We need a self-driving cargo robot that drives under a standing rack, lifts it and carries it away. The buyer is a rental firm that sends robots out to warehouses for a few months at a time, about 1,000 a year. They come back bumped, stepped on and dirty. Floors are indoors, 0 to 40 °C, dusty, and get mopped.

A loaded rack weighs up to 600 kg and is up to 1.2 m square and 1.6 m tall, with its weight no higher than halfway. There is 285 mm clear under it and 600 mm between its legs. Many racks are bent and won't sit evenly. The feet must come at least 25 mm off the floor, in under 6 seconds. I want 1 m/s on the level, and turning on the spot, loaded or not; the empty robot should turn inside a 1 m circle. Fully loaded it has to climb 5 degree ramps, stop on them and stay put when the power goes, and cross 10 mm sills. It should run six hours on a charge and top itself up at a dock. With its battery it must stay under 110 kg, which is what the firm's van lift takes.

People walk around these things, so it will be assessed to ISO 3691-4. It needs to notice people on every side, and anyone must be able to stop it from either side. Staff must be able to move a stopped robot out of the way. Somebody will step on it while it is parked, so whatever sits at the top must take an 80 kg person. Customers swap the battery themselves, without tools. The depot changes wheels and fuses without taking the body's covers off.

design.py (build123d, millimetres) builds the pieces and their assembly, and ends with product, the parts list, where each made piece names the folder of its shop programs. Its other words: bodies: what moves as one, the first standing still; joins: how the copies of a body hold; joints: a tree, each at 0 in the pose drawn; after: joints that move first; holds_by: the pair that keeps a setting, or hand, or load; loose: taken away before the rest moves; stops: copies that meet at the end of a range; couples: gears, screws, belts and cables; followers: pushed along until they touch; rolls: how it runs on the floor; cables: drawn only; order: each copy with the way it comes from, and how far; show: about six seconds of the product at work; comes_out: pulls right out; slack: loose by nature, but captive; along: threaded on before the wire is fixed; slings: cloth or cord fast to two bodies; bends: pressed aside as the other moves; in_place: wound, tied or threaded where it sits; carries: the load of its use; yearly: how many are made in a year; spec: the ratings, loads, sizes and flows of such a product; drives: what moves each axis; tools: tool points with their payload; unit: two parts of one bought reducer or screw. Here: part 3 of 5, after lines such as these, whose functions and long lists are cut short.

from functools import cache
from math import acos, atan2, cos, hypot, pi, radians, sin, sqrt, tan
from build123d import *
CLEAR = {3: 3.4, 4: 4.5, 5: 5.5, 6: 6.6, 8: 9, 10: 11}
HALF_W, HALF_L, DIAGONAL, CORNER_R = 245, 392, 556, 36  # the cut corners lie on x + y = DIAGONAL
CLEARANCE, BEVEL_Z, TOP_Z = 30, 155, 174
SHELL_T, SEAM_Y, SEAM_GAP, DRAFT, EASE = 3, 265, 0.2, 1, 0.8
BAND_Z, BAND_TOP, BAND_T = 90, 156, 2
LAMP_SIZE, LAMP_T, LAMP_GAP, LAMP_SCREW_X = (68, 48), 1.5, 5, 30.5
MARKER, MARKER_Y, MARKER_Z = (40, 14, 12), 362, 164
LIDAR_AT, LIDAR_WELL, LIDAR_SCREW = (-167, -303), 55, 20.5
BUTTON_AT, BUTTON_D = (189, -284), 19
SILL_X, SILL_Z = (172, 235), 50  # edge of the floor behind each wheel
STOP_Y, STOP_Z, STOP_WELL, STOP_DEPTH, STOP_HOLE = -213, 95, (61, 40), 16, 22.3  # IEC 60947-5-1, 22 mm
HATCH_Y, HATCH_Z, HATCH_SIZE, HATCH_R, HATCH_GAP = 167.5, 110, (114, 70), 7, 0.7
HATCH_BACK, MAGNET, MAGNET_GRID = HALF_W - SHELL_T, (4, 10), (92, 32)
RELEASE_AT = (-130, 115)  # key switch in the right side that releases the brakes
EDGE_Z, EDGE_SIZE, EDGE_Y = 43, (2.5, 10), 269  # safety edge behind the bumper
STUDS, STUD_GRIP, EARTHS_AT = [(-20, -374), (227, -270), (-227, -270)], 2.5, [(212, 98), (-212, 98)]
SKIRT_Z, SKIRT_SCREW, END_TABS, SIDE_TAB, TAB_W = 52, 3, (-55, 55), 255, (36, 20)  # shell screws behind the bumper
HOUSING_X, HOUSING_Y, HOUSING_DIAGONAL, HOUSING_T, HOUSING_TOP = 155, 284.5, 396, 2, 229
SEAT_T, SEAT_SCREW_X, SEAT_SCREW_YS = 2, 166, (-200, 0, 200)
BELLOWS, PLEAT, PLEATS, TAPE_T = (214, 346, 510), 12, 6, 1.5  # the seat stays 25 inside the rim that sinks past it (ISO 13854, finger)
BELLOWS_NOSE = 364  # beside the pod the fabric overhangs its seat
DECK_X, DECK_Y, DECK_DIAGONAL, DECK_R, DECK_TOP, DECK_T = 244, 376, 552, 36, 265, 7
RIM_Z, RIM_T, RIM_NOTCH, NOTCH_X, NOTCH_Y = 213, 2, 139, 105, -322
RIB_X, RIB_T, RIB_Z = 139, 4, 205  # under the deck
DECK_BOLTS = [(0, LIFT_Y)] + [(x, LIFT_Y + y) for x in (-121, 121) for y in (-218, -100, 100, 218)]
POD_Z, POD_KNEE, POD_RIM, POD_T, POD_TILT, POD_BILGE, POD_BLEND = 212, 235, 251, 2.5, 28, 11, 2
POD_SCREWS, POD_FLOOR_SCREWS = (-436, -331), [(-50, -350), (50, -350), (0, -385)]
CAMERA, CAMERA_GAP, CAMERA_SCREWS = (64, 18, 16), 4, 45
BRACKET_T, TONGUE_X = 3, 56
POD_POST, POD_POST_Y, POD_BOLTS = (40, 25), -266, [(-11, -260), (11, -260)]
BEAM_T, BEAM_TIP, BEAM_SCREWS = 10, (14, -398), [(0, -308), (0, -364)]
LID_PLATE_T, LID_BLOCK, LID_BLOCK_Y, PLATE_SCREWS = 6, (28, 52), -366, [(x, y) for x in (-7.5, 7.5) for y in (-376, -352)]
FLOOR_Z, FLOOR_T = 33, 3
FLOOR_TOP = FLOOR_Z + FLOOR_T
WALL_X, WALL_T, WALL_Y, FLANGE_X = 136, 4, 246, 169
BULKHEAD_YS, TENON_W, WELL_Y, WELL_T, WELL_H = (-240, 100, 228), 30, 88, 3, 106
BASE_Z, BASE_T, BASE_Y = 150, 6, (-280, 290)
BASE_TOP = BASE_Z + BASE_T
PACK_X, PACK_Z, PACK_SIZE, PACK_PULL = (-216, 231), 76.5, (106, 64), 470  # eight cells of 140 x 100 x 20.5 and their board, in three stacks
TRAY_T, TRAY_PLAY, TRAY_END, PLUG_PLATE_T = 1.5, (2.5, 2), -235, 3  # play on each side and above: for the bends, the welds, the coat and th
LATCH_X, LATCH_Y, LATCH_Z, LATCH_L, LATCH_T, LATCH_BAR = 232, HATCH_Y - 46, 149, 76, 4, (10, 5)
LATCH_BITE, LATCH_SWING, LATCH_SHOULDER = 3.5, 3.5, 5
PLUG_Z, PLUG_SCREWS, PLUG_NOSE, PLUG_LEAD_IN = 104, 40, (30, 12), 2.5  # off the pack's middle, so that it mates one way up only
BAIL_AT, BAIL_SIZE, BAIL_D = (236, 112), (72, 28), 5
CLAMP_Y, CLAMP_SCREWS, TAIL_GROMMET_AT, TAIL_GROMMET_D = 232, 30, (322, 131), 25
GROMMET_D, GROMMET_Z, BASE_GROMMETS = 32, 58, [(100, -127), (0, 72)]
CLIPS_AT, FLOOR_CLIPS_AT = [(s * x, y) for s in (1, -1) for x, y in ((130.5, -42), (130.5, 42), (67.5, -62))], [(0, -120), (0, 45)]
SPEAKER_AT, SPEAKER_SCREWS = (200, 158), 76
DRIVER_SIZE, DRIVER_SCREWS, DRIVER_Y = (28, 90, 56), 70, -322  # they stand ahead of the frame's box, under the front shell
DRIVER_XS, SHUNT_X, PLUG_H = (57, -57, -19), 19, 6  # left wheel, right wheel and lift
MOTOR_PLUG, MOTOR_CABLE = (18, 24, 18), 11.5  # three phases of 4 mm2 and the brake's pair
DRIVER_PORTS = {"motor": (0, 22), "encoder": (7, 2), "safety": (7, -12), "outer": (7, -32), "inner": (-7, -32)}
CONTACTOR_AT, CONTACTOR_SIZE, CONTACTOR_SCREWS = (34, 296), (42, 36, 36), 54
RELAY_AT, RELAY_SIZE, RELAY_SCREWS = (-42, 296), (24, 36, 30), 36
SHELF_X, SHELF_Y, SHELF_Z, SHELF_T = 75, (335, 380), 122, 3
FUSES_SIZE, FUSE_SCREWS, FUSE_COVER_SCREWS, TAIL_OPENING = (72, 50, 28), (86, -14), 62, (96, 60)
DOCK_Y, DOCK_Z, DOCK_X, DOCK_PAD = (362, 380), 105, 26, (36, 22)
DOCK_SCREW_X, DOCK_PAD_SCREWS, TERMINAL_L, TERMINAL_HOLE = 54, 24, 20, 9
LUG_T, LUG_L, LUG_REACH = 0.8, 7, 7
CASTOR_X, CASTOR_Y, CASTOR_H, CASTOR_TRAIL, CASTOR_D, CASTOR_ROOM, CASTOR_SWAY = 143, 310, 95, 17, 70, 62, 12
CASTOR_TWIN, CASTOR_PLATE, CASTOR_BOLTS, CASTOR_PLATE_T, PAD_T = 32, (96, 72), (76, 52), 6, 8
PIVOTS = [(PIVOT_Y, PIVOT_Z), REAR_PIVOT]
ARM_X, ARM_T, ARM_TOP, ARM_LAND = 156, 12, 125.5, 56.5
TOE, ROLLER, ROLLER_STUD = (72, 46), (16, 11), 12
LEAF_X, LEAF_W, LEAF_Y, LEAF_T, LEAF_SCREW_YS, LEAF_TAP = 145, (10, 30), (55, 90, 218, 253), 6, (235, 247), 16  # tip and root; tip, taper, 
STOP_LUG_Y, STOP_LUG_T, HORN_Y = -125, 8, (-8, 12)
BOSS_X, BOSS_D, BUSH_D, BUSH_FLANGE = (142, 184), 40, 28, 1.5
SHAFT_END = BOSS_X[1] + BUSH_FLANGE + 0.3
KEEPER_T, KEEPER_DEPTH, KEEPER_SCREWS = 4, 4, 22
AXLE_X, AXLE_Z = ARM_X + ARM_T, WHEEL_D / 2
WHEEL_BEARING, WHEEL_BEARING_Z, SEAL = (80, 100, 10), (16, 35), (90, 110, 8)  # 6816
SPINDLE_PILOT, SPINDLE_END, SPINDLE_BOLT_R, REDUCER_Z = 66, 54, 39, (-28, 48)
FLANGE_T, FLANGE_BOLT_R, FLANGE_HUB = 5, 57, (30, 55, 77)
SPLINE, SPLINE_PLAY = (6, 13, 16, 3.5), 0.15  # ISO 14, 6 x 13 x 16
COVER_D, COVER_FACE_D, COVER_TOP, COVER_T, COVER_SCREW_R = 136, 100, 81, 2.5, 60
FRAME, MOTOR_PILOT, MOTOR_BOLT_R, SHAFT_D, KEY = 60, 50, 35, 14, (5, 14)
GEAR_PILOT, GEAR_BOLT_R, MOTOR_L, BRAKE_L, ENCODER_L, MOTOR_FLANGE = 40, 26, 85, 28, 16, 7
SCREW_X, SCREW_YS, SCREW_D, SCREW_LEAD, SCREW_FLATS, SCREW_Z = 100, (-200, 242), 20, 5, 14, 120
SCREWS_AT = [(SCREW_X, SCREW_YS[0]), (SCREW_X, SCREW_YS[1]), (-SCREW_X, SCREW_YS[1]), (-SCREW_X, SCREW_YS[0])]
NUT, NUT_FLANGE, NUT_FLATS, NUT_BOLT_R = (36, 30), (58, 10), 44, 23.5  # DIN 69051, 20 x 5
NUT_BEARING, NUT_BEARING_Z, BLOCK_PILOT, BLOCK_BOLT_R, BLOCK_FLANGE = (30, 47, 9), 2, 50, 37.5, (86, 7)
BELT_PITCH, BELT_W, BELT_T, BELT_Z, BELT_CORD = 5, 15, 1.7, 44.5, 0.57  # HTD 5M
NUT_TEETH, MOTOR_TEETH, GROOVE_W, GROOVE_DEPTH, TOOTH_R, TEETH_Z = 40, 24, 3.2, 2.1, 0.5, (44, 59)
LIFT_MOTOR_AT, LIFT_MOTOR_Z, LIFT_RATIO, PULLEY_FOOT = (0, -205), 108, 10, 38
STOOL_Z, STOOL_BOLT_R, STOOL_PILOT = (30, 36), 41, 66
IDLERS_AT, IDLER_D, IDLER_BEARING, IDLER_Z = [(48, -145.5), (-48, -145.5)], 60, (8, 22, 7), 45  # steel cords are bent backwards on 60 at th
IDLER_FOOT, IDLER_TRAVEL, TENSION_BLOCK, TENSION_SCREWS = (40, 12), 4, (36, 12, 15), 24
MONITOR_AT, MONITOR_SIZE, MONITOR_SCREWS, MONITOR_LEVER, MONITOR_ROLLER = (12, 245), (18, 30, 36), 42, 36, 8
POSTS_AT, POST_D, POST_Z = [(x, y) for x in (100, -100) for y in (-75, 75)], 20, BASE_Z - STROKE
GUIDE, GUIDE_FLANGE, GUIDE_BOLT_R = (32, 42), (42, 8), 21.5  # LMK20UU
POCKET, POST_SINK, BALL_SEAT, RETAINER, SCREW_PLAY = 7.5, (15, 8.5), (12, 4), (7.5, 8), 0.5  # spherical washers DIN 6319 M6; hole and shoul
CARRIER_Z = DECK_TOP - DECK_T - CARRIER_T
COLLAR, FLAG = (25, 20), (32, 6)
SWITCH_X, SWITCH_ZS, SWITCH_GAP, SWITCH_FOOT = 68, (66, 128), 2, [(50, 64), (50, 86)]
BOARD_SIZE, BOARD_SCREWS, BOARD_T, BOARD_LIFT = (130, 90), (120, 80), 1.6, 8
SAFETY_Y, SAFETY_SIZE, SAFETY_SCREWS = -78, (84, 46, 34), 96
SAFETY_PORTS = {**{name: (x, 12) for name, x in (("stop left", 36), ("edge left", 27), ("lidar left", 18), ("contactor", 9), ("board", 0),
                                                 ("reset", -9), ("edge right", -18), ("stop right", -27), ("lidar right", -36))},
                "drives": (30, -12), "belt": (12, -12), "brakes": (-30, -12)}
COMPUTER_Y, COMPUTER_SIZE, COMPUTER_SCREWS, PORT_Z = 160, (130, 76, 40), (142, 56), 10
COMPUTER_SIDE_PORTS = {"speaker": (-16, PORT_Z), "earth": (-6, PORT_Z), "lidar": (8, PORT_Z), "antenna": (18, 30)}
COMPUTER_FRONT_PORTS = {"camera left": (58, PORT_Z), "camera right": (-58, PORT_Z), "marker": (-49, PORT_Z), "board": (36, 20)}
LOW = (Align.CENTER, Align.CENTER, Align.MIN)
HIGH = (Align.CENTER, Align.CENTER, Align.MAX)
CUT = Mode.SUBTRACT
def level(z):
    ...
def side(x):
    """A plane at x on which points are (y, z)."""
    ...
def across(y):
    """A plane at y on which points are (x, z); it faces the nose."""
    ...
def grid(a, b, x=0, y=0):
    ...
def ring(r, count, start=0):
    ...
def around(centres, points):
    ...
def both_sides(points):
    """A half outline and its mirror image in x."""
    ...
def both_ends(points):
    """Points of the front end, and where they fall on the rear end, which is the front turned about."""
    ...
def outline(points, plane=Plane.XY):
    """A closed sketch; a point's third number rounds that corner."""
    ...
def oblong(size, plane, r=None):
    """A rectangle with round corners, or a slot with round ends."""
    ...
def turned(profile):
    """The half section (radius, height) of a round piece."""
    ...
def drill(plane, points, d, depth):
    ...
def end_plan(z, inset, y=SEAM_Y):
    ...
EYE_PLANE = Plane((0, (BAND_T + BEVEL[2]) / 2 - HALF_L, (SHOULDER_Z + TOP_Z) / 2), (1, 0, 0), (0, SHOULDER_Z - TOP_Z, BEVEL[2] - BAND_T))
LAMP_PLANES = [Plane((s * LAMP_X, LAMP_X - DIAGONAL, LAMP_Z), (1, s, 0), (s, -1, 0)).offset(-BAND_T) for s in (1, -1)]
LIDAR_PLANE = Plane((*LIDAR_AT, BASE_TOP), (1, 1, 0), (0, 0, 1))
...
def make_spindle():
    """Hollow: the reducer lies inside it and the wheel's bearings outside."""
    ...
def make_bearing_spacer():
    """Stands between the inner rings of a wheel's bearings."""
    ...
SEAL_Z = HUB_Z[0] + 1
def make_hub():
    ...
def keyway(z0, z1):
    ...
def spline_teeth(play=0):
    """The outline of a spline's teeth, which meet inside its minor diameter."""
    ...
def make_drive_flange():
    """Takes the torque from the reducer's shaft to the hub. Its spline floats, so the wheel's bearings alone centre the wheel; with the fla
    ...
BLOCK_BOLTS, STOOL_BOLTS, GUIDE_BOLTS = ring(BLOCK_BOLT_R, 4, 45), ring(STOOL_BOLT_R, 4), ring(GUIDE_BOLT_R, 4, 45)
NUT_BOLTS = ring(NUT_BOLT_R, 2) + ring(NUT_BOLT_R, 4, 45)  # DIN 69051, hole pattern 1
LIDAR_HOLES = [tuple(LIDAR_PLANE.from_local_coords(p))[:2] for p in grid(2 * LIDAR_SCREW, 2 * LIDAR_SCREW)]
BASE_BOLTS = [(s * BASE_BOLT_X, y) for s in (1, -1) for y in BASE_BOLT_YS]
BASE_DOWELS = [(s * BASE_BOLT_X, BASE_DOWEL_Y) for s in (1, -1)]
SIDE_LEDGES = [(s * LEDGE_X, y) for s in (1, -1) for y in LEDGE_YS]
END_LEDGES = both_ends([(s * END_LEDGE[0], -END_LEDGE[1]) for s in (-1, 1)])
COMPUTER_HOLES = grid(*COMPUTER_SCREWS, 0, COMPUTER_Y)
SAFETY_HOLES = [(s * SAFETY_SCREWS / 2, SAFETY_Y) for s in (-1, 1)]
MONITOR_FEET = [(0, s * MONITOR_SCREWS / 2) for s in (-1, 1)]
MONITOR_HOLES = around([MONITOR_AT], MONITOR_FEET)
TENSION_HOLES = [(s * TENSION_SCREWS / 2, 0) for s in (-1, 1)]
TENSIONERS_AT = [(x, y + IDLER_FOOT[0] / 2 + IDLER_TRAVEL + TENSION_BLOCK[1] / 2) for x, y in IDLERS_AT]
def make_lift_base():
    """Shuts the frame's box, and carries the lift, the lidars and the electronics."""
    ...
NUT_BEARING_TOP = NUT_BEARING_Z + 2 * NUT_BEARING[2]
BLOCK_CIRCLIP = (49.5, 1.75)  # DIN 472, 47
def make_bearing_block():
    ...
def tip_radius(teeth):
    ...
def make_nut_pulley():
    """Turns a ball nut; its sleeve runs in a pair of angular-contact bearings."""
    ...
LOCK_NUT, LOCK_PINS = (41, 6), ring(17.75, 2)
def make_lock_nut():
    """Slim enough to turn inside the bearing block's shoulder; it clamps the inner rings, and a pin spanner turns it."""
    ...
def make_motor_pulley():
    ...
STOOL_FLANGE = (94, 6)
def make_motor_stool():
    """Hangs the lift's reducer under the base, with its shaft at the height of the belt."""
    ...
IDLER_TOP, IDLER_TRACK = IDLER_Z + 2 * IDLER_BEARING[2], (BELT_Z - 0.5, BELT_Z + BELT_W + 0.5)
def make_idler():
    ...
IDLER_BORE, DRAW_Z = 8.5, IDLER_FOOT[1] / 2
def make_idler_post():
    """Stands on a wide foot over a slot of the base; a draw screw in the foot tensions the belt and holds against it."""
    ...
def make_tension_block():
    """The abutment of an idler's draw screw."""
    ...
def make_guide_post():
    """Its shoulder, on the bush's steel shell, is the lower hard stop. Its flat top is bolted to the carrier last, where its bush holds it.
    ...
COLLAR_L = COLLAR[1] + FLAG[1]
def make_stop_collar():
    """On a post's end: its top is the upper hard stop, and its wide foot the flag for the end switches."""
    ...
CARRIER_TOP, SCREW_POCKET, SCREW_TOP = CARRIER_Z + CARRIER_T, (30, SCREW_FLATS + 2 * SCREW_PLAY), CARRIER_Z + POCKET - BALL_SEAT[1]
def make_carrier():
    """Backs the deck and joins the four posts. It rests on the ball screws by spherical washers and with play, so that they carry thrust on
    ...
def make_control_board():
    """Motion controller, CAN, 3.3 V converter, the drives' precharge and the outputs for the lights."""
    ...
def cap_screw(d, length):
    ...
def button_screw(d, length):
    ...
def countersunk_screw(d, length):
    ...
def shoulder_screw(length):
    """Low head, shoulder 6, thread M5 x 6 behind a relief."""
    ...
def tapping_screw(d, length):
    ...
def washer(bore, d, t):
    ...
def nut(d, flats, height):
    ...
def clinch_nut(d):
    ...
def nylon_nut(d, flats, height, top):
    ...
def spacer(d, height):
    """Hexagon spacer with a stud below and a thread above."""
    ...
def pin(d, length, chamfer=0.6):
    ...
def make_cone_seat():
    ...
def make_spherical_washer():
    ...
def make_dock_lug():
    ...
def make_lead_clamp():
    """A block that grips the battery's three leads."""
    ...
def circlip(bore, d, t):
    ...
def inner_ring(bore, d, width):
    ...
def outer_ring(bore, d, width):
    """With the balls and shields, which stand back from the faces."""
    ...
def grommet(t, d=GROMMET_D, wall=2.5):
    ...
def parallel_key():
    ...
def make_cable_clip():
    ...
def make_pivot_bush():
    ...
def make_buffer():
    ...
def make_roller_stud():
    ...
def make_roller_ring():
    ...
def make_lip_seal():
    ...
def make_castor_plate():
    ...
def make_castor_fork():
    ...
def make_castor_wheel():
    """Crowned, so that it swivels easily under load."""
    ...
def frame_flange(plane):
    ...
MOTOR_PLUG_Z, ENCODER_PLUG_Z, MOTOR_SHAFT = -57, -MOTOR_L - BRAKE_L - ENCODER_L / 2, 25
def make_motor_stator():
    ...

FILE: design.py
@cache
def make_motor_rotor():
    tail, r = ENCODER_PLUG_Z - 3, SHAFT_D / 2
    with BuildPart() as rotor:
        revolve(turned([(0, MOTOR_SHAFT), (r - 0.5, MOTOR_SHAFT), (r, MOTOR_SHAFT - 0.5), (r, 3), (7.5, 3), (7.5, -12.1), (14.5, -12.1), (14.5, 10.1 - MOTOR_L), (5, 10.1 - MOTOR_L), (5, tail), (0, tail)]), Axis.Z)
        with Locations((0, 0, MOTOR_SHAFT - 10)):
            add(parallel_key())
    return rotor.part


@cache
def make_motor_brake():
    with BuildPart() as brake:
        with Locations(level(-MOTOR_L)):
            Cylinder(28, BRAKE_L, align=HIGH)
            Cylinder(5.2, BRAKE_L, align=HIGH, mode=CUT)
    return brake.part


@cache
def make_motor_encoder():
    with BuildPart() as encoder:
        with Locations(level(ENCODER_PLUG_Z)):
            Cylinder(22, ENCODER_L)
            with Locations((0, 26, 0)):
                Box(16, 12, 12)
        drill(level(-MOTOR_L - BRAKE_L), [(0, 0)], 10.4, ENCODER_L - 3)
    return encoder.part


def reducer_input(length):
    """The hub that is keyed to the motor's shaft, with the first pinion."""
    with BuildPart() as hub:
        revolve(turned([(SHAFT_D / 2, 4), (13, 4), (13, 12), (11.5, 12), (11.5, 16), (13, 16), (13, 28), (6, 28), (6, length), (0, length), (0, MOTOR_SHAFT + 1), (SHAFT_D / 2, MOTOR_SHAFT + 1)]), Axis.Z)
        keyway(4, MOTOR_SHAFT + 1)
    return hub.part


def reducer_output(bottom, shoulder, end, d):
    """The last planet carrier and its shaft."""
    r = d / 2 - 0.005
    with BuildPart() as shaft:
        revolve(turned([(0, bottom), (15, bottom), (15, -27), (22, -27), (22, -12.1), (8.5, -12.1), (8.5, shoulder), (r, shoulder), (r, end - 0.5), (r - 0.5, end), (0, end)]), Axis.Z)
    return shaft.part


def output_end(length, room):
    """The round end of a reducer: pilot, tapped holes and the room for its gears."""
    with BuildPart() as case:
        pilot = GEAR_PILOT / 2 - 0.01
        revolve(turned([(8.55, 3), (pilot - 0.5, 3), (pilot, 2.5), (pilot, 0), (FRAME / 2, 0), (FRAME / 2, -length), (room, -length), (room, -27.1), (22.5, -27.1), (22.5, -12), (8.55, -12)]), Axis.Z)
        drill(Plane.XY, GEAR_BOLTS, 5, 10)
    return case.part


def input_end(plane):
    """The motor flange of a reducer, on the motor's face."""
    with BuildPart() as case:
        extrude(frame_flange(plane), 8)
        with Locations(plane):
            Cylinder(28, 20, align=LOW)
            Cylinder(MOTOR_PILOT / 2, 3.5, align=LOW, mode=CUT)
            Cylinder(11.55, 20, align=LOW, mode=CUT)
            with Locations((0, 0, 0), (0, 0, 15.95)):
                Cylinder(13.05, 12.05, align=LOW, mode=CUT)
        drill(plane, MOTOR_BOLTS, 4, 8)
    return case.part


REDUCER_L, SUN_END = REDUCER_Z[1] - REDUCER_Z[0], 18

BEND_Z = LIFT_MOTOR_Z - BASE_TOP - STOOL_Z[0]
LIFT_INPUT = Plane((0, FRAME / 2 + 20, BEND_Z), (0, 0, 1), (0, -1, 0))
WHEEL_SHOULDER, LIFT_SHOULDER = FLANGE_HUB[1] - REDUCER_Z[1] - 0.5, PULLEY_FOOT - STOOL_Z[0]


@cache
def make_wheel_reducer_case():
    with BuildPart() as case:
        add(output_end(REDUCER_L - 20, 15.5))
        add(input_end(level(-REDUCER_L)))
    return case.part


@cache
def make_wheel_reducer_input():
    return reducer_input(REDUCER_L - SUN_END)


@cache
def make_wheel_reducer_output():
    end = FLANGE_HUB[2] - REDUCER_Z[1]
    with BuildPart() as shaft:
        add(reducer_output(-32, WHEEL_SHOULDER, end, SPLINE[1]))
        extrude(outline(spline_teeth(), level(WHEEL_SHOULDER)), end - WHEEL_SHOULDER - 1)
        drill(level(-32), [(0, 0)], 12.4, 32.5 - SUN_END)
    return shaft.part


@cache
def make_lift_reducer_case():
    with BuildPart() as case:
        with Locations((0, 0, BEND_Z)):
            Box(FRAME, FRAME, FRAME)
            Box(36, FRAME - 8, FRAME - 8, mode=CUT)
            Cylinder(15.5, FRAME / 2, align=LOW, mode=CUT)
        drill(LIFT_INPUT, [(0, 0)], 26.1, 30)
        add(output_end(-BEND_Z - FRAME / 2, 15.5))
        add(input_end(LIFT_INPUT))
    return case.part


@cache
def make_lift_reducer_input():
    return reducer_input(44)


@cache
def make_lift_reducer_output():
    end = LIFT_SHOULDER + 20
    with BuildPart() as shaft:
        add(reducer_output(BEND_Z + 7, LIFT_SHOULDER, end, SHAFT_D))
        with Locations((0, 0, LIFT_SHOULDER + 1 + KEY[1] / 2)):
            add(parallel_key(), mode=CUT)
        drill(level(end), [(0, 0)], 6, 14)
    return shaft.part


@cache
def make_ball_screw():
    with BuildPart() as part:
        revolve(turned(chamfered([(0, SCREW_Z), (SCREW_D / 2, SCREW_Z), (SCREW_D / 2, SCREW_TOP), (0, SCREW_TOP)], 1, 2)), Axis.Z)
        with Locations(*[(s * (SCREW_FLATS / 2 + 5), 0, CARRIER_Z - 1) for s in (-1, 1)]):
            Box(10, SCREW_D, 10, align=LOW, mode=CUT)
        drill(level(SCREW_TOP), [(0, 0)], 5, 12)
    return part.part


@cache
def make_ball_nut():
    with BuildPart() as part:
        Cylinder(NUT[0] / 2 - 0.01, NUT[1], align=HIGH)
        with BuildSketch():
            Circle(NUT_FLANGE[0] / 2)
            Rectangle(NUT_FLANGE[0] + 2, NUT_FLATS, mode=Mode.INTERSECT)
        extrude(amount=NUT_FLANGE[1])
        drill(Plane.XY, [(0, 0)], SCREW_D + 0.06, NUT[1])
        drill(Plane.XY, NUT_BOLTS, CLEAR[6], NUT_FLANGE[1])
    return part.part


@cache
def make_linear_bush():
    with BuildPart() as bush:
        extrude(oblong((GUIDE_FLANGE[0],) * 2, Plane.XY, 4), GUIDE_FLANGE[1])
        Cylinder(GUIDE[0] / 2, GUIDE[1], align=LOW)
        drill(Plane.XY, [(0, 0)], POST_D + 0.02, GUIDE[1])
        drill(Plane.XY, GUIDE_BOLTS, CLEAR[5], GUIDE_FLANGE[1])
    return bush.part


def belt_path(out):
    """The belt's line at that distance from the pulleys' tips: lines and arcs, once round."""
    nut_r, idler_r = tip_radius(NUT_TEETH) + out, out - BELT_T - IDLER_D / 2
    wheels = [*[(at, nut_r) for at in SCREWS_AT], (IDLERS_AT[1], idler_r), (LIFT_MOTOR_AT, tip_radius(MOTOR_TEETH) + out), (IDLERS_AT[0], idler_r)]
    spans = []
    for (a, ra), (b, rb) in zip(wheels, wheels[1:] + wheels[:1]):
        angle = atan2(b[1] - a[1], b[0] - a[0]) - acos((ra - rb) / hypot(b[0] - a[0], b[1] - a[1]))
        spans.append([(c[0] + r * cos(angle), c[1] + r * sin(angle)) for c, r in ((a, ra), (b, rb))])
    with BuildLine() as path:
        for (start, end), (following, _) in zip(spans, spans[1:] + spans[:1]):
            TangentArc(end, following, tangent=Line(start, end) % 1)
    return path.wire()


@cache
def make_belt():
    with BuildPart() as belt:
        extrude(Face(belt_path(BELT_T), [belt_path(0)]), BELT_W, dir=(0, 0, 1))
    return belt.part


@cache
def make_bellows():
    """Coated fabric, folded flat; it opens to the lift's stroke. Its lowest fold is a flange that lies on the seat all round."""
    low, step = HOUSING_TOP + SEAT_T, (DECK_TOP - DECK_T - TAPE_T - HOUSING_TOP - SEAT_T) / (2 * PLEATS + 1)
    with BuildPart() as bellows:
        for k in range(2 * PLEATS + 1):
            inset = 4 * (k % 2)
            with BuildSketch(level(low + k * step)):
                add(bellows_plan(0, inset))
                add(bellows_plan(0, inset + PLEAT - 4, nose=BELLOWS_NOSE if k else BELLOWS[1]), mode=CUT)
            extrude(amount=step)
    return bellows.part


@cache
def make_magnet_tape():
    """Holds the bellows' top fold to the deck"""
    with BuildPart() as tape:
        with BuildSketch(level(DECK_TOP - DECK_T)):
            add(bellows_plan(0, 0))
            add(bellows_plan(0, PLEAT - 4), mode=CUT)
        extrude(amount=-TAPE_T)
    return tape.part


LIDAR_FOOT, LIDAR_SEAT, LIDAR_BAY = 16, 12, (2, 32, 13.5)


@cache
def make_lidar():
    """Its sockets lie in a bay under the foot: it is plugged above the well, and goes down with its leads."""
    with BuildPart() as lidar:
        extrude(oblong((LIDAR_WELL - 2,) * 2, Plane.XY, 9), LIDAR_FOOT)
        revolve(turned([(0, 0), (24.5, 0), (24.5, 38, 0.6), (21.5, 38), (21.5, 38.8), (22.5, 38.8), (22.5, 49), (0, 49)]), Axis.Z)
        with Locations(level(LIDAR_FOOT)), GridLocations(2 * LIDAR_SCREW, 2 * LIDAR_SCREW, 2, 2):
            CounterBoreHole(CLEAR[3] / 2, 3, LIDAR_FOOT - LIDAR_SEAT)
        with Locations((LIDAR_BAY[0] + LIDAR_WELL / 2, 0, 0)):
            Box(LIDAR_WELL, *LIDAR_BAY[1:], align=LOW, mode=CUT)
    return lidar.part


@cache
def make_lidar_cap():
    with BuildPart() as cap:
        revolve(turned([(0, 49), (22, 49), (22, 52, 2), (0, 52)]), Axis.Z)
    return cap.part


CAMERA_HOLES = [(-CAMERA_SCREWS / 2, 0), (CAMERA_SCREWS / 2, 0)]


@cache
def make_depth_camera():
    with BuildPart() as camera:
        extrude(oblong(CAMERA[:2], Plane.XY, 6), CAMERA[2])
        drill(level(CAMERA[2]), [(-22, 0), (0, 0), (22, 0)], 9, 0.8)
        drill(Plane.XY, CAMERA_HOLES, 3, 6)
    return camera.part


@cache
def make_marker_sensor():
    """Hangs under the shell's top, and looks level through the bevel window"""
    face = across(-MARKER_Y).shift_origin((0, -MARKER_Y, MARKER_Z))
    with BuildPart() as sensor:
        extrude(oblong(MARKER[:2], face, 3), -MARKER[2])
        drill(face, [(0, 0)], 8, 1)
    return sensor.part


@cache
def make_antenna():
    """A planar antenna whose ground plane is the steel housing; its lead leaves from the back"""
    with BuildPart() as antenna:
        extrude(oblong((26, 28), Plane.XY, 2), 3.5)
        drill(Plane.XY, [(0, 0)], 11.5, 1.6)
    return antenna.part


@cache
def make_safety_edge():
    (t, height), end = EDGE_SIZE, EDGE_Y - 3
    with BuildPart() as edge:
        extrude(end_plan(EDGE_Z - height / 2, -t, end), height)
        extrude(end_plan(EDGE_Z - height / 2, 0, end - 1), height, mode=CUT)
    return edge.part


@cache
def make_stop_button():
    with BuildPart() as button:
        revolve(turned([(0, -16), (11, -16), (11, 0), (14, 0), (14, 4), (10, 4), (10, 7), (15.5, 7, 1), (15.5, 21, 5), (0, 21)]), Axis.Z)
    return button.part


STOP_BLOCK = 42


@cache
def make_stop_block():
    with BuildPart() as block:
        with Locations(level(-SHELL_T)):
            Cylinder(15, 6, align=HIGH)
        extrude(oblong((36, 30), level(-SHELL_T - 6), 3), SHELL_T + 6 - STOP_BLOCK)
        drill(level(-SHELL_T), [(0, 0)], 22, 15)
    return block.part


@cache
def make_push_button():
    with BuildPart() as button:
        revolve(turned([(0, -24), (BUTTON_D / 2, -24), (BUTTON_D / 2, 0), (12.5, 0), (12, 1), (9, 1), (9, 0.2), (8, 0.2), (8, 0.9), (0, 0.9)]), Axis.Z)
    return button.part


@cache
def make_release_switch():
    with BuildPart() as switch:
        revolve(turned([(0, -24), (BUTTON_D / 2, -24), (BUTTON_D / 2, 0), (12.5, 0), (11.5, 2), (0, 2)]), Axis.Z)
        extrude(oblong((9, 2), level(2)), -12, mode=CUT)
    return switch.part


def plug_nose(grow, rows):
    """The plug's nose, or with some play its socket; each row is a depth in the pack and what the section gains there."""
    face = Plane((PACK_X[0], HATCH_Y, PLUG_Z), (0, 1, 0), (1, 0, 0))
    with BuildPart() as nose:
        loft([oblong([v + 2 * (grow + more) for v in PLUG_NOSE], face.offset(depth), 3 + more) for depth, more in rows], ruled=True)
    return nose.part


BAIL_LUG = BAIL_SIZE[0] / 2 - 10


@cache
def make_battery():
    """Its end has the lugs of a folding bail, a dish for the fingers behind that, and the socket for the charging cable."""
    (back, face), (x, z) = PACK_X, BAIL_AT
    with BuildPart() as pack:
        extrude(oblong(PACK_SIZE, Plane((back, HATCH_Y, PACK_Z + PACK_SIZE[1] / 2), (0, 1, 0), (1, 0, 0)), 3), face - back)
        chamfer(pack.edges().group_by(Axis.X)[0], PLUG_LEAD_IN)
        add(plug_nose(0.2, [(0, PLUG_LEAD_IN), (PLUG_LEAD_IN, 0), (12, 0)]), mode=CUT)
        extrude(oblong((2 * BAIL_LUG, 25), side(face).shift_origin((face, HATCH_Y, PACK_Z + 15)), 6), -6, mode=CUT)
        for y in (HATCH_Y - BAIL_LUG, HATCH_Y + BAIL_LUG):
            extrude(outline([(face, z - 4.5), (x + 4.5, z - 4.5, 4), (x + 4.5, z + 4.5, 4), (face, z + 4.5)], across(y)), 3, both=True)
            drill(across(y), [BAIL_AT], BAIL_D + 0.2, 3)
        with Locations(side(face)), Locations((HATCH_Y - 28, z + 16)):
            Cylinder(9.5, 4, align=LOW)
            Cylinder(7.5, 24, mode=CUT)
    return pack.part


@cache
def make_battery_bail():
    """Swung out, it leaves 30 mm for the fingers."""
    (width, drop), (x, z) = BAIL_SIZE, BAIL_AT
    with BuildPart() as bail:
        with BuildLine(side(x).shift_origin((x, HATCH_Y, z))) as wire:
            FilletPolyline(*both_sides([(BAIL_LUG - 4, 0), (width / 2, 0), (width / 2, -drop)]), radius=4)
        with BuildSketch(across(HATCH_Y + BAIL_LUG - 4)):
            with Locations(BAIL_AT):
                Circle(BAIL_D / 2)
        sweep(path=wire.line)
    return bail.part


@cache
def make_battery_plug():
    with BuildPart() as plug:
        extrude(oblong((PLUG_SCREWS + 14, 24), Plane((TRAY_END, HATCH_Y, PLUG_Z), (0, 1, 0), (1, 0, 0)), 3), PACK_X[0] - TRAY_END)
        add(plug_nose(0, [(0, 0), (10 - PLUG_LEAD_IN, 0), (10, -PLUG_LEAD_IN)]))
        drill(side(TRAY_END), PLUG_HOLES, 4, 10)
    return plug.part


def plugs(plane, points, size=8):
    """Keyed plugs that stand on a face."""
    with BuildSketch(plane) as sketch:
        with Locations(*points):
            RectangleRounded(size, size, 1)
    return extrude(sketch.sketch, PLUG_H, mode=Mode.PRIVATE)


def flanged_unit(size, foot, holes, fins=0, sockets=()):
    """A cased unit on a foot plate 2 thick, with screw holes, cooling fins and plugs."""
    with BuildPart() as unit:
        extrude(oblong(foot, Plane.XY, 3), 2)
        extrude(oblong(size[:2], Plane.XY, 2), size[2])
        if fins:
            with Locations(level(size[2])), GridLocations(size[0] / (fins + 1), 1, fins, 1):
                Box(size[0] / (2 * fins), size[1], 10, mode=CUT)
        for plane, points in sockets:
            add(plugs(plane, points))
        drill(Plane.XY, holes, CLEAR[4], 2)
    return unit.part


TERMINAL_DEPTH = 7


@cache
def make_shunt_regulator():
    """Stands on the floor, which takes its heat; its power terminals are at the rear."""
    width, length, height = DRIVER_SIZE
    with BuildPart() as unit:
        extrude(oblong((width, length), Plane.XY, 2), height)
        extrude(oblong((width - 2, height - 12), across(length / 2).shift_origin((0, length / 2, height / 2 + 2)), 1), -TERMINAL_DEPTH)
        drill(Plane.XY, DRIVER_INSERTS, 4, 10)
    return unit.part


@cache
def make_servo_driver():
    """The same case as the shunt regulator's, with its plugs on top."""
    top = level(DRIVER_SIZE[2])
    with BuildPart() as driver:
        add(make_shunt_regulator())
        with Locations(top), Locations(DRIVER_PORTS["motor"]):  # its cable leaves level, to the rear
            Box(*MOTOR_PLUG, align=LOW)
        add(plugs(top, {(s * x, y) for name, (x, y) in DRIVER_PORTS.items() for s in (-1, 1) if name != "motor"}))
    return driver.part


@cache
def make_safety_controller():
    return flanged_unit(SAFETY_SIZE, (SAFETY_SCREWS + 12, SAFETY_SIZE[1]), [(x, 0) for x, _ in SAFETY_HOLES], sockets=[(level(SAFETY_SIZE[2]), SAFETY_PORTS.values())])


@cache
def make_computer():
    x, y, _ = (v / 2 for v in COMPUTER_SIZE)
    flanks = [(plane, list(COMPUTER_SIDE_PORTS.values())) for plane in (side(x), side(-x - PLUG_H))]
    ends = [(across(-y), list(COMPUTER_FRONT_PORTS.values())), (across(y + PLUG_H), [(0, PORT_Z)])]
    return flanged_unit(COMPUTER_SIZE, (COMPUTER_SCREWS[0] + 12, COMPUTER_SIZE[1]), grid(*COMPUTER_SCREWS), 14, flanks + ends)


def switchgear(size, screws):
    return flanged_unit(size, (screws + 12, size[1]), [(s * screws / 2, 0) for s in (-1, 1)])


@cache
def make_contactor():
    return switchgear(CONTACTOR_SIZE, CONTACTOR_SCREWS)


@cache
def make_brake_relay():
    return switchgear(RELAY_SIZE, RELAY_SCREWS)


FUSE_FRONT = Plane((0, FUSES_SIZE[1] / 2, FUSES_SIZE[2] / 2), (1, 0, 0), (0, 1, 0))


@cache
def make_fuse_block():
    """Its four blade fuses stand in a recess of the face that looks to the rear."""
    with BuildPart() as block:
        add(flanged_unit(FUSES_SIZE, (FUSE_SCREWS[0] + 12, FUSES_SIZE[1] - 8), FUSE_FEET))
        extrude(oblong((52, 24), FUSE_FRONT, 2), -10, mode=CUT)
        with BuildSketch(FUSE_FRONT.offset(-10)):
            with Locations((0, -6)):
                Rectangle(29, 9)
            with Locations((0, 6)), GridLocations(16, 1, 3, 1):
                Rectangle(11, 4)
        extrude(amount=9)
        drill(FUSE_FRONT, FUSE_COVER_HOLES, 3, 8)
    return block.part


@cache
def make_belt_monitor():
    """Its sprung lever reaches under the belt, whose back holds the roller out; a slack, stretched or parted belt lets it swing in and opens the contacts."""
    top, pivot = MONITOR_SIZE[2], Vector(0, 7)
    roller = Vector(-MONITOR_LEVER, SCREW_YS[1] + tip_radius(NUT_TEETH) + BELT_T + MONITOR_ROLLER / 2 - 0.3 - MONITOR_AT[1])
    with BuildPart() as switch:
        add(flanged_unit(MONITOR_SIZE, (MONITOR_SIZE[0], MONITOR_SCREWS + 12), MONITOR_FEET))
        with Locations(level(top)), Locations(pivot):
            Cylinder(5, 2, align=LOW)
        with BuildSketch(level(top + 2)):
            SlotCenterPoint((pivot + roller) / 2, roller, MONITOR_ROLLER - 1)
        extrude(amount=3)
        with Locations(level(top + 5)), Locations(roller):
            Cylinder(MONITOR_ROLLER / 2, BELT_Z + BELT_W - top - 5, align=LOW)
    return switch.part


SPEAKER_INSERTS = [(0, s * SPEAKER_SCREWS / 2) for s in (-1, 1)]


@cache
def make_speaker():
    with BuildPart() as speaker:
        extrude(oblong((44, SPEAKER_SCREWS + 14), Plane.XY, 5), 22)
        extrude(oblong((30, 58), Plane.XY, 12), 3, mode=CUT)
        drill(Plane.XY, SPEAKER_INSERTS, 3, 10)
    return speaker.part


SENSOR_L, SENSOR_TIP = 32, POSTS_AT[1][0] - FLAG[0] / 2 - SWITCH_GAP


@cache
def make_lift_switch():
    with BuildPart() as switch:
        Cylinder(4, SENSOR_L, align=HIGH)
    return switch.part


# ---------------------------------------------------------------- Places

HERE, TURNED = Location(), Rot(0, 0, 180)
ENDS = (HERE, TURNED)
AXLES = [end * Location(Plane((AXLE_X, 0, AXLE_Z), (0, 1, 0), (1, 0, 0))) for end in ENDS]
LIFT_DRIVE = Pos(*LIFT_MOTOR_AT, BASE_TOP)
LIFT_REDUCER = LIFT_DRIVE * Pos(0, 0, STOOL_Z[0])
MOTORS = [*[axle * Pos(0, 0, REDUCER_Z[0]) for axle in AXLES], LIFT_REDUCER * Location(LIFT_INPUT)]
NUT_UNITS = [Pos(*at, BASE_TOP) for at in SCREWS_AT]
IDLERS = [Pos(*at, BASE_TOP) for at in IDLERS_AT]
CASTORS = [Pos(*at, 0) for at in CASTORS_AT]
CASTOR_WHEELS = [place * Pos(s * CASTOR_TWIN / 2, -CASTOR_TRAIL, CASTOR_D / 2) * Rot(0, 90, 0) for place in CASTORS for s in (1, -1)]
LAMPS = [end * Location(plane) for end in ENDS for plane in LAMP_PLANES]
STOPS = [Location(Plane((s * (HALF_W - STOP_DEPTH), STOP_Y, STOP_Z), (0, 1, 0), (s, 0, 0))) for s in (1, -1)]
RELEASE = Location(Plane((-HALF_W, *RELEASE_AT), (0, 1, 0), (-1, 0, 0)))
LATCH = Location(Plane((LATCH_X, LATCH_Y, LATCH_Z), (0, 1, 0), (1, 0, 0)))
TENSIONERS = [Pos(*at, BASE_TOP) for at in TENSIONERS_AT]
ANTENNAS = [end * Location(Plane(LEAD_HOLE, (-1, 1, 0), (1, 1, 0))) for end in ENDS[::-1]]
LUG_Y = DOCK_Y[1] - TERMINAL_L
ARMS = [Location(side(x)) for x in (ARM_X, -AXLE_X)]
BOARD_Z, LAMP_BOARD_Z = BASE_TOP + BOARD_LIFT, -LAMP_T - LAMP_GAP - BOARD_T
FLIP = Rot(180, 0, 0)


def on(places, z=0, points=((0, 0),), flip=False):
    """Places at height z over the given ones, at each of the points; flipped, they face the other way."""
    return [place * Pos(x, y, z) * (FLIP if flip else HERE) for place in places for x, y in points]


def flat(z, points, flip=False):
    return on([HERE], z, points, flip)


def along_x(x, points, way=1):
    return [Location(Plane((x, y, z), (0, 1, 0), (way, 0, 0))) for y, z in points]


def along_y(y, points, way=1):
    return [Location(Plane((x, y, z), (1, 0, 0), (0, way, 0))) for x, z in points]


def mirrored(x, points, way=1):
    """Places along x on the left, and their mirror images on the right."""
    return along_x(x, points, way) + along_x(-x, points, -way)


def set_at(places, piece):
    return [place * piece for place in places]


BOSSES = [place for pivot in PIVOTS for place in mirrored(BOSS_X[0], [pivot])]
KEEPERS = along_x(WALL_X - KEEPER_T, PIVOTS)
ROLLERS = mirrored(ARM_X, [TOE], -1)
FUSES = Pos(*FUSES_AT, SHELF_Z)
FUSE_COVER = FUSES * Location(FUSE_FRONT)


if __name__ == "__main__":
    switches = [(SWITCH_Y, z) for z in SWITCH_ZS]
    wheel_bearings = [axle * Pos(0, 0, z) for axle in AXLES for z in WHEEL_BEARING_Z]
    nut_bearings = [unit * Pos(0, 0, NUT_BEARING_Z + k * NUT_BEARING[2]) for unit in NUT_UNITS for k in (0, 1)]
    idler_bearings = [idler * Pos(0, 0, IDLER_Z + k * IDLER_BEARING[2]) for idler in IDLERS for k in (0, 1)]
    skirt = [place for s in (-1, 1) for place in along_y(s * HALF_L, [(x, SKIRT_Z) for x in END_TABS], s)] + mirrored(HALF_W, [(-SIDE_TAB, SKIRT_Z), (SIDE_TAB, SKIRT_Z)])
    cameras = [Location(camera_seat(s)) for s in (1, -1)]
    assembly = Compound(children=[
        HERE * make_floor(),  # Floor-1
        HERE * make_left_wall(),  # Left wall-1
        HERE * make_right_wall(),  # Right wall-1
        *[Pos(0, y, 0) * make_bulkhead() for y in BULKHEAD_YS],  # Bulkhead
        HERE * make_well_wall(),  # Well wall-1
        HERE * make_right_well_wall(),  # Right well wall-1
        *[Pos(0, STOP_LUG_Y, 0) * end * Location(Plane.XZ) * make_stop_lug() for end in ENDS],  # Stop lug
        *[Pos(s * sum(SILL_X) / 2, WELL_Y, (FLOOR_Z + SILL_Z) / 2) * Location(Plane.XZ) * make_well_sill() for s in (1, -1)],  # Well sill
        HERE * make_rear_shelf(),  # Rear shelf-1
        HERE * make_battery_tray(),  # Battery tray-1
        Location(side(TRAY_END - PLUG_PLATE_T)) * make_plug_plate(),  # Plug plate-1
        Location(side(LATCH_X - LATCH_BAR[1])) * make_latch_bar(),  # Latch bar-1
        *set_at(flat(BASE_Z - WALL_T, BASE_BOLTS, True), clinch_nut(6)),  # Base nut
        *set_at(flat(FLOOR_Z, EARTHS_AT, True), clinch_nut(6)),  # Earth nut
        *set_at(flat(FLOOR_TOP, both_ends(STUDS)), clinch_nut(5)),  # Stud nut
        *set_at([place for y in BULKHEAD_YS for place in along_y(y + WALL_T / 2, [(0, GROMMET_Z)], -1)], grommet(WALL_T)),  # Bulkhead grommet
        *set_at(along_x(-WALL_OUT, [TAIL_GROMMET_AT]), grommet(WALL_T, TAIL_GROMMET_D)),  # Tail grommet

        *set_at(along_x(0, PIVOTS), make_pivot_shaft()),  # Pivot shaft
        *set_at(KEEPERS, make_keeper()),  # Keeper
        *set_at(on(KEEPERS, 0, KEEPER_HOLES, True), cap_screw(4, 8)),  # Keeper screw
        *set_at(ARMS, make_rocker_arm()),  # Rocker arm
        *[arm * Location(seat) * make_buffer() for arm in ARMS for seat in BUFFER_SEATS],  # Buffer
        *set_at(ROLLERS, make_roller_stud()),  # Roller stud
        *set_at(ROLLERS, make_roller_ring()),  # Roller ring
        *set_at(ARMS, make_rear_rocker_arm()),  # Rear rocker arm
        *[Pos(0, 0, LEAF_Z + LEAF_T / 2) * Rot(0, angle, 0) * make_rocker_leaf() for angle in (0, 180)],  # Rocker leaf
        *set_at(flat(LEAF_Z, [(s * (ARM_X + ARM_T / 2), y) for s in (1, -1) for y in LEAF_SCREW_YS], True), cap_screw(6, 16)),  # Leaf screw
        *set_at(BOSSES, make_rocker_boss()),  # Rocker boss
        *set_at(on(CASTORS, CASTOR_H), make_castor_pad()),  # Castor pad
        *set_at(on(BOSSES, flip=True) + on(BOSSES, BOSS_X[1] - BOSS_X[0]), make_pivot_bush()),  # Pivot bush
        *set_at(on(BOSSES, SHAFT_END - BOSS_X[0]), washer(10.5, 30, 2.5)),  # Pivot washer
        *set_at(on(BOSSES, SHAFT_END - BOSS_X[0] + 2.5), cap_screw(10, 20)),  # Pivot screw

        *set_at(AXLES, make_spindle()),  # Spindle
        *set_at(on(AXLES, -ARM_T, SPINDLE_BOLTS, True), cap_screw(6, 20)),  # Spindle screw
        *set_at(on(AXLES, REDUCER_Z[1]), make_wheel_reducer_case()),  # Wheel reducer case
        *set_at(MOTORS[:2], make_wheel_reducer_input()),  # Wheel reducer input
        *set_at(on(AXLES, REDUCER_Z[1]), make_wheel_reducer_output()),  # Wheel reducer output
        *set_at(on(AXLES, SPINDLE_END, GEAR_BOLTS) + on([LIFT_DRIVE], STOOL_Z[1], GEAR_BOLTS), cap_screw(5, 14)),  # Reducer screw
        *set_at(MOTORS, make_motor_stator()),  # Motor stator
        *set_at(MOTORS, make_motor_rotor()),  # Motor rotor
        *set_at(MOTORS, make_motor_brake()),  # Motor brake
        *set_at(MOTORS, make_motor_encoder()),  # Motor encoder
        *set_at(on(MOTORS, -MOTOR_FLANGE, MOTOR_BOLTS, True), cap_screw(4, 14)),  # Motor screw
        *set_at(AXLES, make_hub()),  # Hub
        *set_at(AXLES, make_tyre()),  # Tyre
        *set_at(wheel_bearings, inner_ring(*WHEEL_BEARING)),  # Wheel bearing inner
        *set_at(wheel_bearings, outer_ring(*WHEEL_BEARING)),  # Wheel bearing outer
        *set_at(AXLES, make_bearing_spacer()),  # Bearing spacer
        *set_at(on(AXLES, SEAL_Z), make_lip_seal()),  # Lip seal
        *set_at(on(AXLES, CIRCLIP_Z), circlip(WHEEL_CIRCLIP[0], 88, WHEEL_CIRCLIP[1])),  # Wheel circlip

        *set_at(AXLES, make_drive_flange()),  # Drive flange
        *set_at(on(AXLES, COVER_SEAT, FLANGE_BOLTS), countersunk_screw(5, 16)),  # Flange screw
        *set_at(AXLES, make_wheel_cover()),  # Wheel cover
        *set_at(on(AXLES, COVER_SEAT + 2, ring(COVER_SCREW_R, 6)), cap_screw(3, 6)),  # Cover screw

        *set_at(CASTORS, make_castor_plate()),  # Castor plate
        *set_at(CASTORS, make_castor_fork()),  # Castor fork
        *set_at(CASTOR_WHEELS, make_castor_wheel()),  # Castor wheel
        *set_at(on(CASTORS, CASTOR_H - CASTOR_PLATE_T, grid(*CASTOR_BOLTS), True), cap_screw(8, 14)),  # Castor screw

        HERE * make_lift_base(),  # Lift base-1
        *set_at(flat(BASE_TOP - 10, BASE_DOWELS), pin(6, 10)),  # Base dowel
        *set_at(flat(BASE_TOP, BASE_BOLTS), cap_screw(6, 16)),  # Base screw
        *set_at(flat(BASE_Z, BASE_GROMMETS), grommet(BASE_T)),  # Base grommet
        *set_at(NUT_UNITS, make_bearing_block()),  # Bearing block
        *set_at(on(NUT_UNITS, BLOCK_FLANGE[1], BLOCK_BOLTS), cap_screw(5, 12)),  # Block screw
        *set_at(nut_bearings, inner_ring(*NUT_BEARING)),  # Nut bearing inner
        *set_at(nut_bearings, outer_ring(*NUT_BEARING)),  # Nut bearing outer
        *set_at(on(NUT_UNITS, NUT_BEARING_TOP), circlip(42, *BLOCK_CIRCLIP)),  # Block circlip
        *set_at(NUT_UNITS, make_nut_pulley()),  # Nut pulley
        *set_at(on(NUT_UNITS, NUT_BEARING_Z - LOCK_NUT[1]), make_lock_nut()),  # Lock nut
        *set_at(on(NUT_UNITS, TEETH_Z[1]), make_ball_nut()),  # Ball nut
        *set_at(flat(0, SCREWS_AT), make_ball_screw()),  # Ball screw
        *set_at(on(NUT_UNITS, TEETH_Z[1] + NUT_FLANGE[1], NUT_BOLTS), cap_screw(6, 20)),  # Nut screw
        LIFT_DRIVE * make_motor_stool(),  # Motor stool-1
        *set_at(on([LIFT_DRIVE], STOOL_FLANGE[1], STOOL_BOLTS), cap_screw(5, 12)),  # Stool screw
        LIFT_REDUCER * make_lift_reducer_case(),  # Lift reducer case-1
        MOTORS[2] * make_lift_reducer_input(),  # Lift reducer input-1
        LIFT_REDUCER * make_lift_reducer_output(),  # Lift reducer output-1
        LIFT_REDUCER * Pos(0, 0, LIFT_SHOULDER + 1 + KEY[1] / 2) * parallel_key(),  # Pulley key-1
        LIFT_DRIVE * make_motor_pulley(),  # Motor pulley-1
        *set_at(on([LIFT_DRIVE], TEETH_Z[1]), washer(6.4, 17, 3)),  # Pulley washer
        *set_at(on([LIFT_DRIVE], TEETH_Z[1] + 3), cap_screw(6, 14)),  # Pulley screw
        *set_at(IDLERS, make_idler_post()),  # Idler post
        *set_at(IDLERS, make_idler()),  # Idler
        *set_at(idler_bearings, inner_ring(*IDLER_BEARING)),  # Idler bearing inner
        *set_at(idler_bearings, outer_ring(*IDLER_BEARING)),  # Idler bearing outer
        *set_at(on(IDLERS, IDLER_TOP), cap_screw(8, 80)),  # Idler screw
        *set_at(on(IDLERS, -BASE_T, flip=True), washer(8.4, 24, 2)),  # Idler washer
        *set_at(on(IDLERS, -BASE_T - 2, flip=True), nylon_nut(8, 13, 6.8, 9.2)),  # Idler nut
        *set_at(TENSIONERS, make_tension_block()),  # Tension block
        *set_at(on(TENSIONERS, TENSION_BLOCK[2], TENSION_HOLES), cap_screw(5, 20)),  # Tension block screw
        *[block * place * cap_screw(5, 25) for block in TENSIONERS for place in along_y(TENSION_BLOCK[1] / 2, [(0, DRAW_Z)])],  # Draw screw
        Pos(0, 0, BASE_TOP + BELT_Z) * make_belt(),  # Belt-1
        Pos(*MONITOR_AT, BASE_TOP) * make_belt_monitor(),  # Belt monitor-1
        *set_at(flat(BASE_TOP, POSTS_AT), make_linear_bush()),  # Linear bush
        *set_at(flat(BASE_TOP + GUIDE_FLANGE[1], around(POSTS_AT, GUIDE_BOLTS)), cap_screw(5, 14)),  # Bush screw
        *set_at(flat(0, POSTS_AT), make_guide_post()),  # Guide post
        *set_at(flat(POST_Z, POSTS_AT), make_stop_collar()),  # Stop collar
        *set_at(flat(POST_Z - COLLAR_L, POSTS_AT, True), cap_screw(8, 40)),  # Post screw
        HERE * make_carrier(),  # Carrier-1
        *set_at(flat(CARRIER_TOP - POST_SINK[1], POSTS_AT), cap_screw(8, 20)),  # Carrier screw
        *set_at(flat(SCREW_TOP, SCREWS_AT), make_cone_seat()),  # Cone seat
        *set_at(flat(SCREW_TOP, SCREWS_AT), make_spherical_washer()),  # Spherical washer
        *set_at(flat(SCREW_TOP + RETAINER[1], SCREWS_AT), shoulder_screw(RETAINER[1])),  # Retaining screw
        HERE * make_switch_bracket(),  # Switch bracket-1
        *set_at(flat(BASE_Z - BRACKET_T, SWITCH_FOOT, True), cap_screw(5, 10)),  # Bracket screw
        *set_at(along_x(SENSOR_TIP, switches), make_lift_switch()),  # Lift switch
        *set_at(along_x(SWITCH_X, switches, -1) + along_x(SWITCH_X + BRACKET_T, switches), nut(8, 13, 4)),  # Switch nut

        *[Pos(x, DRIVER_Y, FLOOR_TOP) * make_servo_driver() for x in DRIVER_XS],  # Servo driver
        Pos(SHUNT_X, DRIVER_Y, FLOOR_TOP) * make_shunt_regulator(),  # Shunt regulator-1
        Pos(*CONTACTOR_AT, FLOOR_TOP) * make_contactor(),  # Contactor-1
        Pos(*RELAY_AT, FLOOR_TOP) * make_brake_relay(),  # Brake relay-1
        FUSES * make_fuse_block(),  # Fuse block-1
        FUSE_COVER * make_fuse_cover(),  # Fuse cover-1
        *set_at(on([FUSE_COVER], BAND_T, FUSE_COVER_HOLES), button_screw(3, 8)),  # Fuse cover screw
        Pos(0, COMPUTER_Y, BASE_TOP) * make_computer(),  # Computer-1
        Pos(0, SAFETY_Y, BASE_TOP) * make_safety_controller(),  # Safety controller-1
        *set_at(flat(FLOOR_Z, DRIVER_HOLES, True), countersunk_screw(4, 10)),  # Floor screw
        *set_at(flat(FLOOR_TOP + 2, FLOOR_TAPS) + flat(SHELF_Z + 2, FUSE_HOLES) + flat(BASE_TOP + 2, COMPUTER_HOLES + SAFETY_HOLES + MONITOR_HOLES), cap_screw(4, 8)),  # Unit screw
        *set_at(flat(BASE_TOP, grid(*BOARD_SCREWS)), spacer(3, BOARD_LIFT)),  # Board spacer
        Pos(0, 0, BOARD_Z) * make_control_board(),  # Control board-1
        *set_at(flat(BOARD_Z + BOARD_T, grid(*BOARD_SCREWS)), button_screw(3, 6)),  # Board screw
        *set_at(flat(BASE_TOP, CLIPS_AT) + flat(FLOOR_TOP, FLOOR_CLIPS_AT), make_cable_clip()),  # Cable clip
        *set_at(flat(FLOOR_TOP, EARTHS_AT), cap_screw(6, 12)),  # Earth screw
        *set_at(flat(FLOOR_TOP, SPEAKERS_AT), make_speaker()),  # Speaker
        *set_at(flat(FLOOR_Z, SPEAKER_HOLES, True), countersunk_screw(3, 10)),  # Speaker screw
        HERE * make_dock_insulator(),  # Dock insulator-1
        *set_at(along_y(DOCK_Y[1], DOCK_TERMINALS), make_dock_contact()),  # Dock contact
        *set_at(along_y(DOCK_Y[0], DOCK_CONTACT_HOLES, -1), cap_screw(4, 25)),  # Contact screw
        *set_at(along_y(DOCK_Y[1], DOCK_TERMINALS, -1), spacer(4, TERMINAL_L)),  # Dock terminal
        *set_at(along_y(LUG_Y, DOCK_TERMINALS, -1), make_dock_lug()),  # Dock lug
        *set_at(along_y(LUG_Y - LUG_T, DOCK_TERMINALS, -1), cap_screw(4, 8)),  # Terminal screw
        *set_at(flat(SHELF_Z, DOCK_HOLES), cap_screw(4, 16)),  # Insulator screw
        HERE * make_battery_plug(),  # Battery plug-1
        HERE * make_lead_clamp(),  # Lead clamp-1
        *set_at(along_x(TRAY_END - PLUG_PLATE_T, PLUG_HOLES + CLAMP_HOLES, -1), button_screw(4, 10)),  # Plug screw
        HERE * make_battery(),  # Battery-1
        HERE * make_battery_bail(),  # Battery bail-1
        LATCH * make_battery_latch(),  # Battery latch-1
        *set_at(along_x(LATCH_X + LATCH_SHOULDER, LATCH_HOLES), shoulder_screw(LATCH_SHOULDER)),  # Latch screw

        *set_at(flat(BASE_TOP, SIDE_LEDGES + END_LEDGES), spacer(4, TOP_Z - SHELL_T - BASE_TOP)),  # Shell spacer
        *set_at(ENDS, make_end_shell()),  # End shell
        HERE * make_front_band(),  # Front band-1
        TURNED * make_rear_band(),  # Rear band-1
        *set_at(LAMPS, make_diffuser()),  # Diffuser
        *set_at(on(LAMPS, LAMP_BOARD_Z), make_light_board()),  # Light board
        *set_at(on(LAMPS, LAMP_BOARD_Z, LAMP_SCREWS, True), tapping_screw(2.2, 6.5)),  # Light screw
        *[end * Location(EYE_PLANE) * make_bevel_window() for end in ENDS],  # Bevel window
        *set_at(ENDS, make_marker_sensor()),  # Marker sensor
        *set_at(on(ENDS, TOP_Z, [BUTTON_AT]), make_push_button()),  # Push button
        RELEASE * make_release_switch(),  # Release switch-1
        *set_at(on(ENDS, TOP_Z - SHELL_T, [BUTTON_AT], True) + on([RELEASE], -SHELL_T, flip=True), nut(BUTTON_D, 22, 3)),  # Button nut
        HERE * make_left_shell(),  # Left shell-1
        HERE * make_right_shell(),  # Right shell-1
        *set_at(STOPS, make_stop_button()),  # Stop button
        *set_at(STOPS, make_stop_block()),  # Stop block
        HERE * make_hatch(),  # Hatch-1
        *[Location(seat) * pin(*MAGNET, 0.2) for seat in MAGNETS],  # Magnet
        *set_at(skirt, countersunk_screw(SKIRT_SCREW, 6)),  # Skirt screw
        *set_at(ENDS, make_bumper()),  # Bumper
        *set_at(ENDS, make_safety_edge()),  # Safety edge
        *set_at(flat(FLOOR_Z - STUD_GRIP, STUDS, True), make_bumper_stud()),  # Bumper stud
        *set_at(on([TURNED], FLOOR_Z - STUD_GRIP, STUDS, True), make_bumper_screw()),  # Bumper screw
        *[end * Location(LIDAR_PLANE) * make_lidar() for end in ENDS],  # Lidar
        *[end * Location(LIDAR_PLANE) * make_lidar_cap() for end in ENDS],  # Lidar cap
        *set_at(flat(BASE_TOP + LIDAR_SEAT, both_ends(LIDAR_HOLES)), cap_screw(3, 16)),  # Lidar screw

        *set_at(ENDS, make_housing_half()),  # Housing half
        *[end * Location(Plane(LEAD_HOLE, z_dir=(-1, -1, 0))) * grommet(HOUSING_T, LEAD_D, 1.8) for end in ENDS],  # Lead grommet
        *[end * place * clinch_nut(5) for end in ENDS for s in (1, -1) for place in along_y(s * (HOUSING_T - HOUSING_Y), PANEL_SCREWS[1:], s)],  # Clinch nut
        *set_at(flat(HOUSING_TOP - HOUSING_T, SEAT_SCREWS, True), clinch_nut(4)),  # Seat nut
        *set_at(flat(TOP_Z + HOUSING_T, SIDE_LEDGES) + flat(TOP_Z, END_LEDGES), button_screw(4, 12)),  # Ledge screw
        *[end * Location(ANTENNA_PLANE) * make_antenna_cover() for end in ENDS],  # Antenna cover
        *set_at(ANTENNAS, make_antenna()),  # Antenna
        HERE * make_rear_panel(),  # Rear panel-1
        HERE * make_pod_bracket(),  # Pod bracket-1
        HERE * make_pod_post(),  # Pod post-1
        *set_at(flat(BASE_Z, POD_BOLTS, True) + flat(BEAM_Z + BEAM_T, POD_BOLTS), cap_screw(6, 20)),  # Pod post screw
        HERE * make_pod_beam(),  # Pod beam-1
        *set_at(flat(TONGUE_Z, BEAM_SCREWS, True), countersunk_screw(4, 10)),  # Beam screw
        *set_at(along_y(-HOUSING_Y - BRACKET_T, PANEL_SCREWS, -1) + along_y(PANEL_Y, PANEL_SCREWS), button_screw(5, 8)),  # Panel screw
        *set_at(cameras, make_depth_camera()),  # Depth camera
        *set_at(on(cameras, -BRACKET_T, CAMERA_HOLES, True), button_screw(3, 8)),  # Camera screw
        HERE * make_pod(),  # Pod-1
        *[Location(pod_eye(s)) * make_pod_window() for s in (1, -1)],  # Pod window
        *set_at(flat(POD_Z, POD_FLOOR_SCREWS, True), countersunk_screw(3, 6)),  # Pod screw
        HERE * make_lid_block(),  # Lid block-1
        HERE * make_lid_plate(),  # Lid plate-1
        *set_at(flat(POD_RIM, PLATE_SCREWS), countersunk_screw(5, 30)),  # Plate screw
        HERE * make_pod_lid(),  # Pod lid-1
        Pos(0, POD_SCREWS[0], POD_BOSS_Z + 2) * tapping_screw(2.9, 9.5),  # Lid screw-1
        Pos(0, POD_SCREWS[1], WELL_FEET[1] + 2) * button_screw(3, 6),  # Rear lid screw-1
        HERE * make_bellows_seat(),  # Bellows seat-1
        *set_at(flat(HOUSING_TOP + SEAT_T, SEAT_SCREWS), button_screw(4, 6)),  # Seat screw
        HERE * make_bellows(),  # Bellows-1
        HERE * make_magnet_tape(),  # Magnet tape-1
        HERE * make_deck(),  # Deck-1
        *[Pos(0, 0, (DECK_TOP - DECK_T + RIM_Z) / 2) * Rot(0, angle, 0) * make_deck_rim() for angle in (0, 180)],  # Deck rim
        *[Location(side(x)) * make_deck_rib() for x in (RIB_X, -RIB_X - RIB_T)],  # Deck rib
        *set_at(flat(DECK_TOP, DECK_BOLTS), countersunk_screw(6, 16)),  # Deck screw
    ])


# ---------------------------------------------------------------- Product

X, Y, Z = [1, 0, 0], [0, 1, 0], [0, 0, 1]
DOWN, AHEAD = [0, 0, -1], [0, -1, 0]
SHELL, GRAPHITE, FRAME_PAINT = "#3b3f41 plastic", "#43474a paint", "black paint"
STEEL, ALUMINIUM, PLASTIC = "mild steel S235", "aluminium 6061-T6", "PC-ABS V0"
STRONG_STEEL, TURNING_STEEL = "structural steel S355", "free-cutting steel 11SMnPb30"
MOTOR = "brushless servo motor 24 V 500 W 1.6 Nm 3000 rpm, frame 60, with 2 Nm spring brake and encoder"
WHEEL_REDUCER, LIFT_GEAR = "planetary reducer 18:1, frame 60, 44 Nm, with splined shaft", "right-angle planetary reducer 10:1, frame 60"
BALL_SCREW, CASTOR = "ball screw 20 x 5 with flanged nut and wipers", "twin-wheel swivel castor 70 mm, 300 kg, with crowned polyurethane wheels"
WHEEL_BALL, NUT_BALL = "sealed ball bearing 6816-2RS 80 x 100 x 10", "angular-contact ball bearing 71906 30 x 47 x 9"
TRACK_ROLLER = "sealed track roller 16 x 11 with stud M6 x 12"
LIDAR = "2D safety lidar 24 V 3 W, 360 degrees, Ethernet and two OSSD outputs"
BATTERY = ("LiFePO4 battery pack 25.6 V 30 Ah, prismatic cells in a steel case with a folding bail; with 80 A and 25 A fuses, protection board, thermistor, "
           "key input, and a charge pin and socket of their own")
HANDS = ("left", "right")


def copies(name, first, last=None):
    return [f"{name}-{k}" for k in range(first, (last or first) + 1)]


def share(name, k, count):
    """The copies of a piece that belong to the k-th unit, when each unit has that many."""
    return copies(name, (k - 1) * count + 1, k * count)


def each(k, *names):
    return [f"{name}-{k}" for name in names]


def made(name, material, finish, **more):
    return {name: {"folder": name.lower().replace(" ", "_"), "material": material, "finish": finish, **more}}


def bought(name, what, finish=None, grams=None, threads=None, material=None, **more):
    words = {"bought": what, "finish": finish, "grams": grams, "threads": threads, "material": material, **more}
    return {name: {key: value for key, value in words.items() if value}}
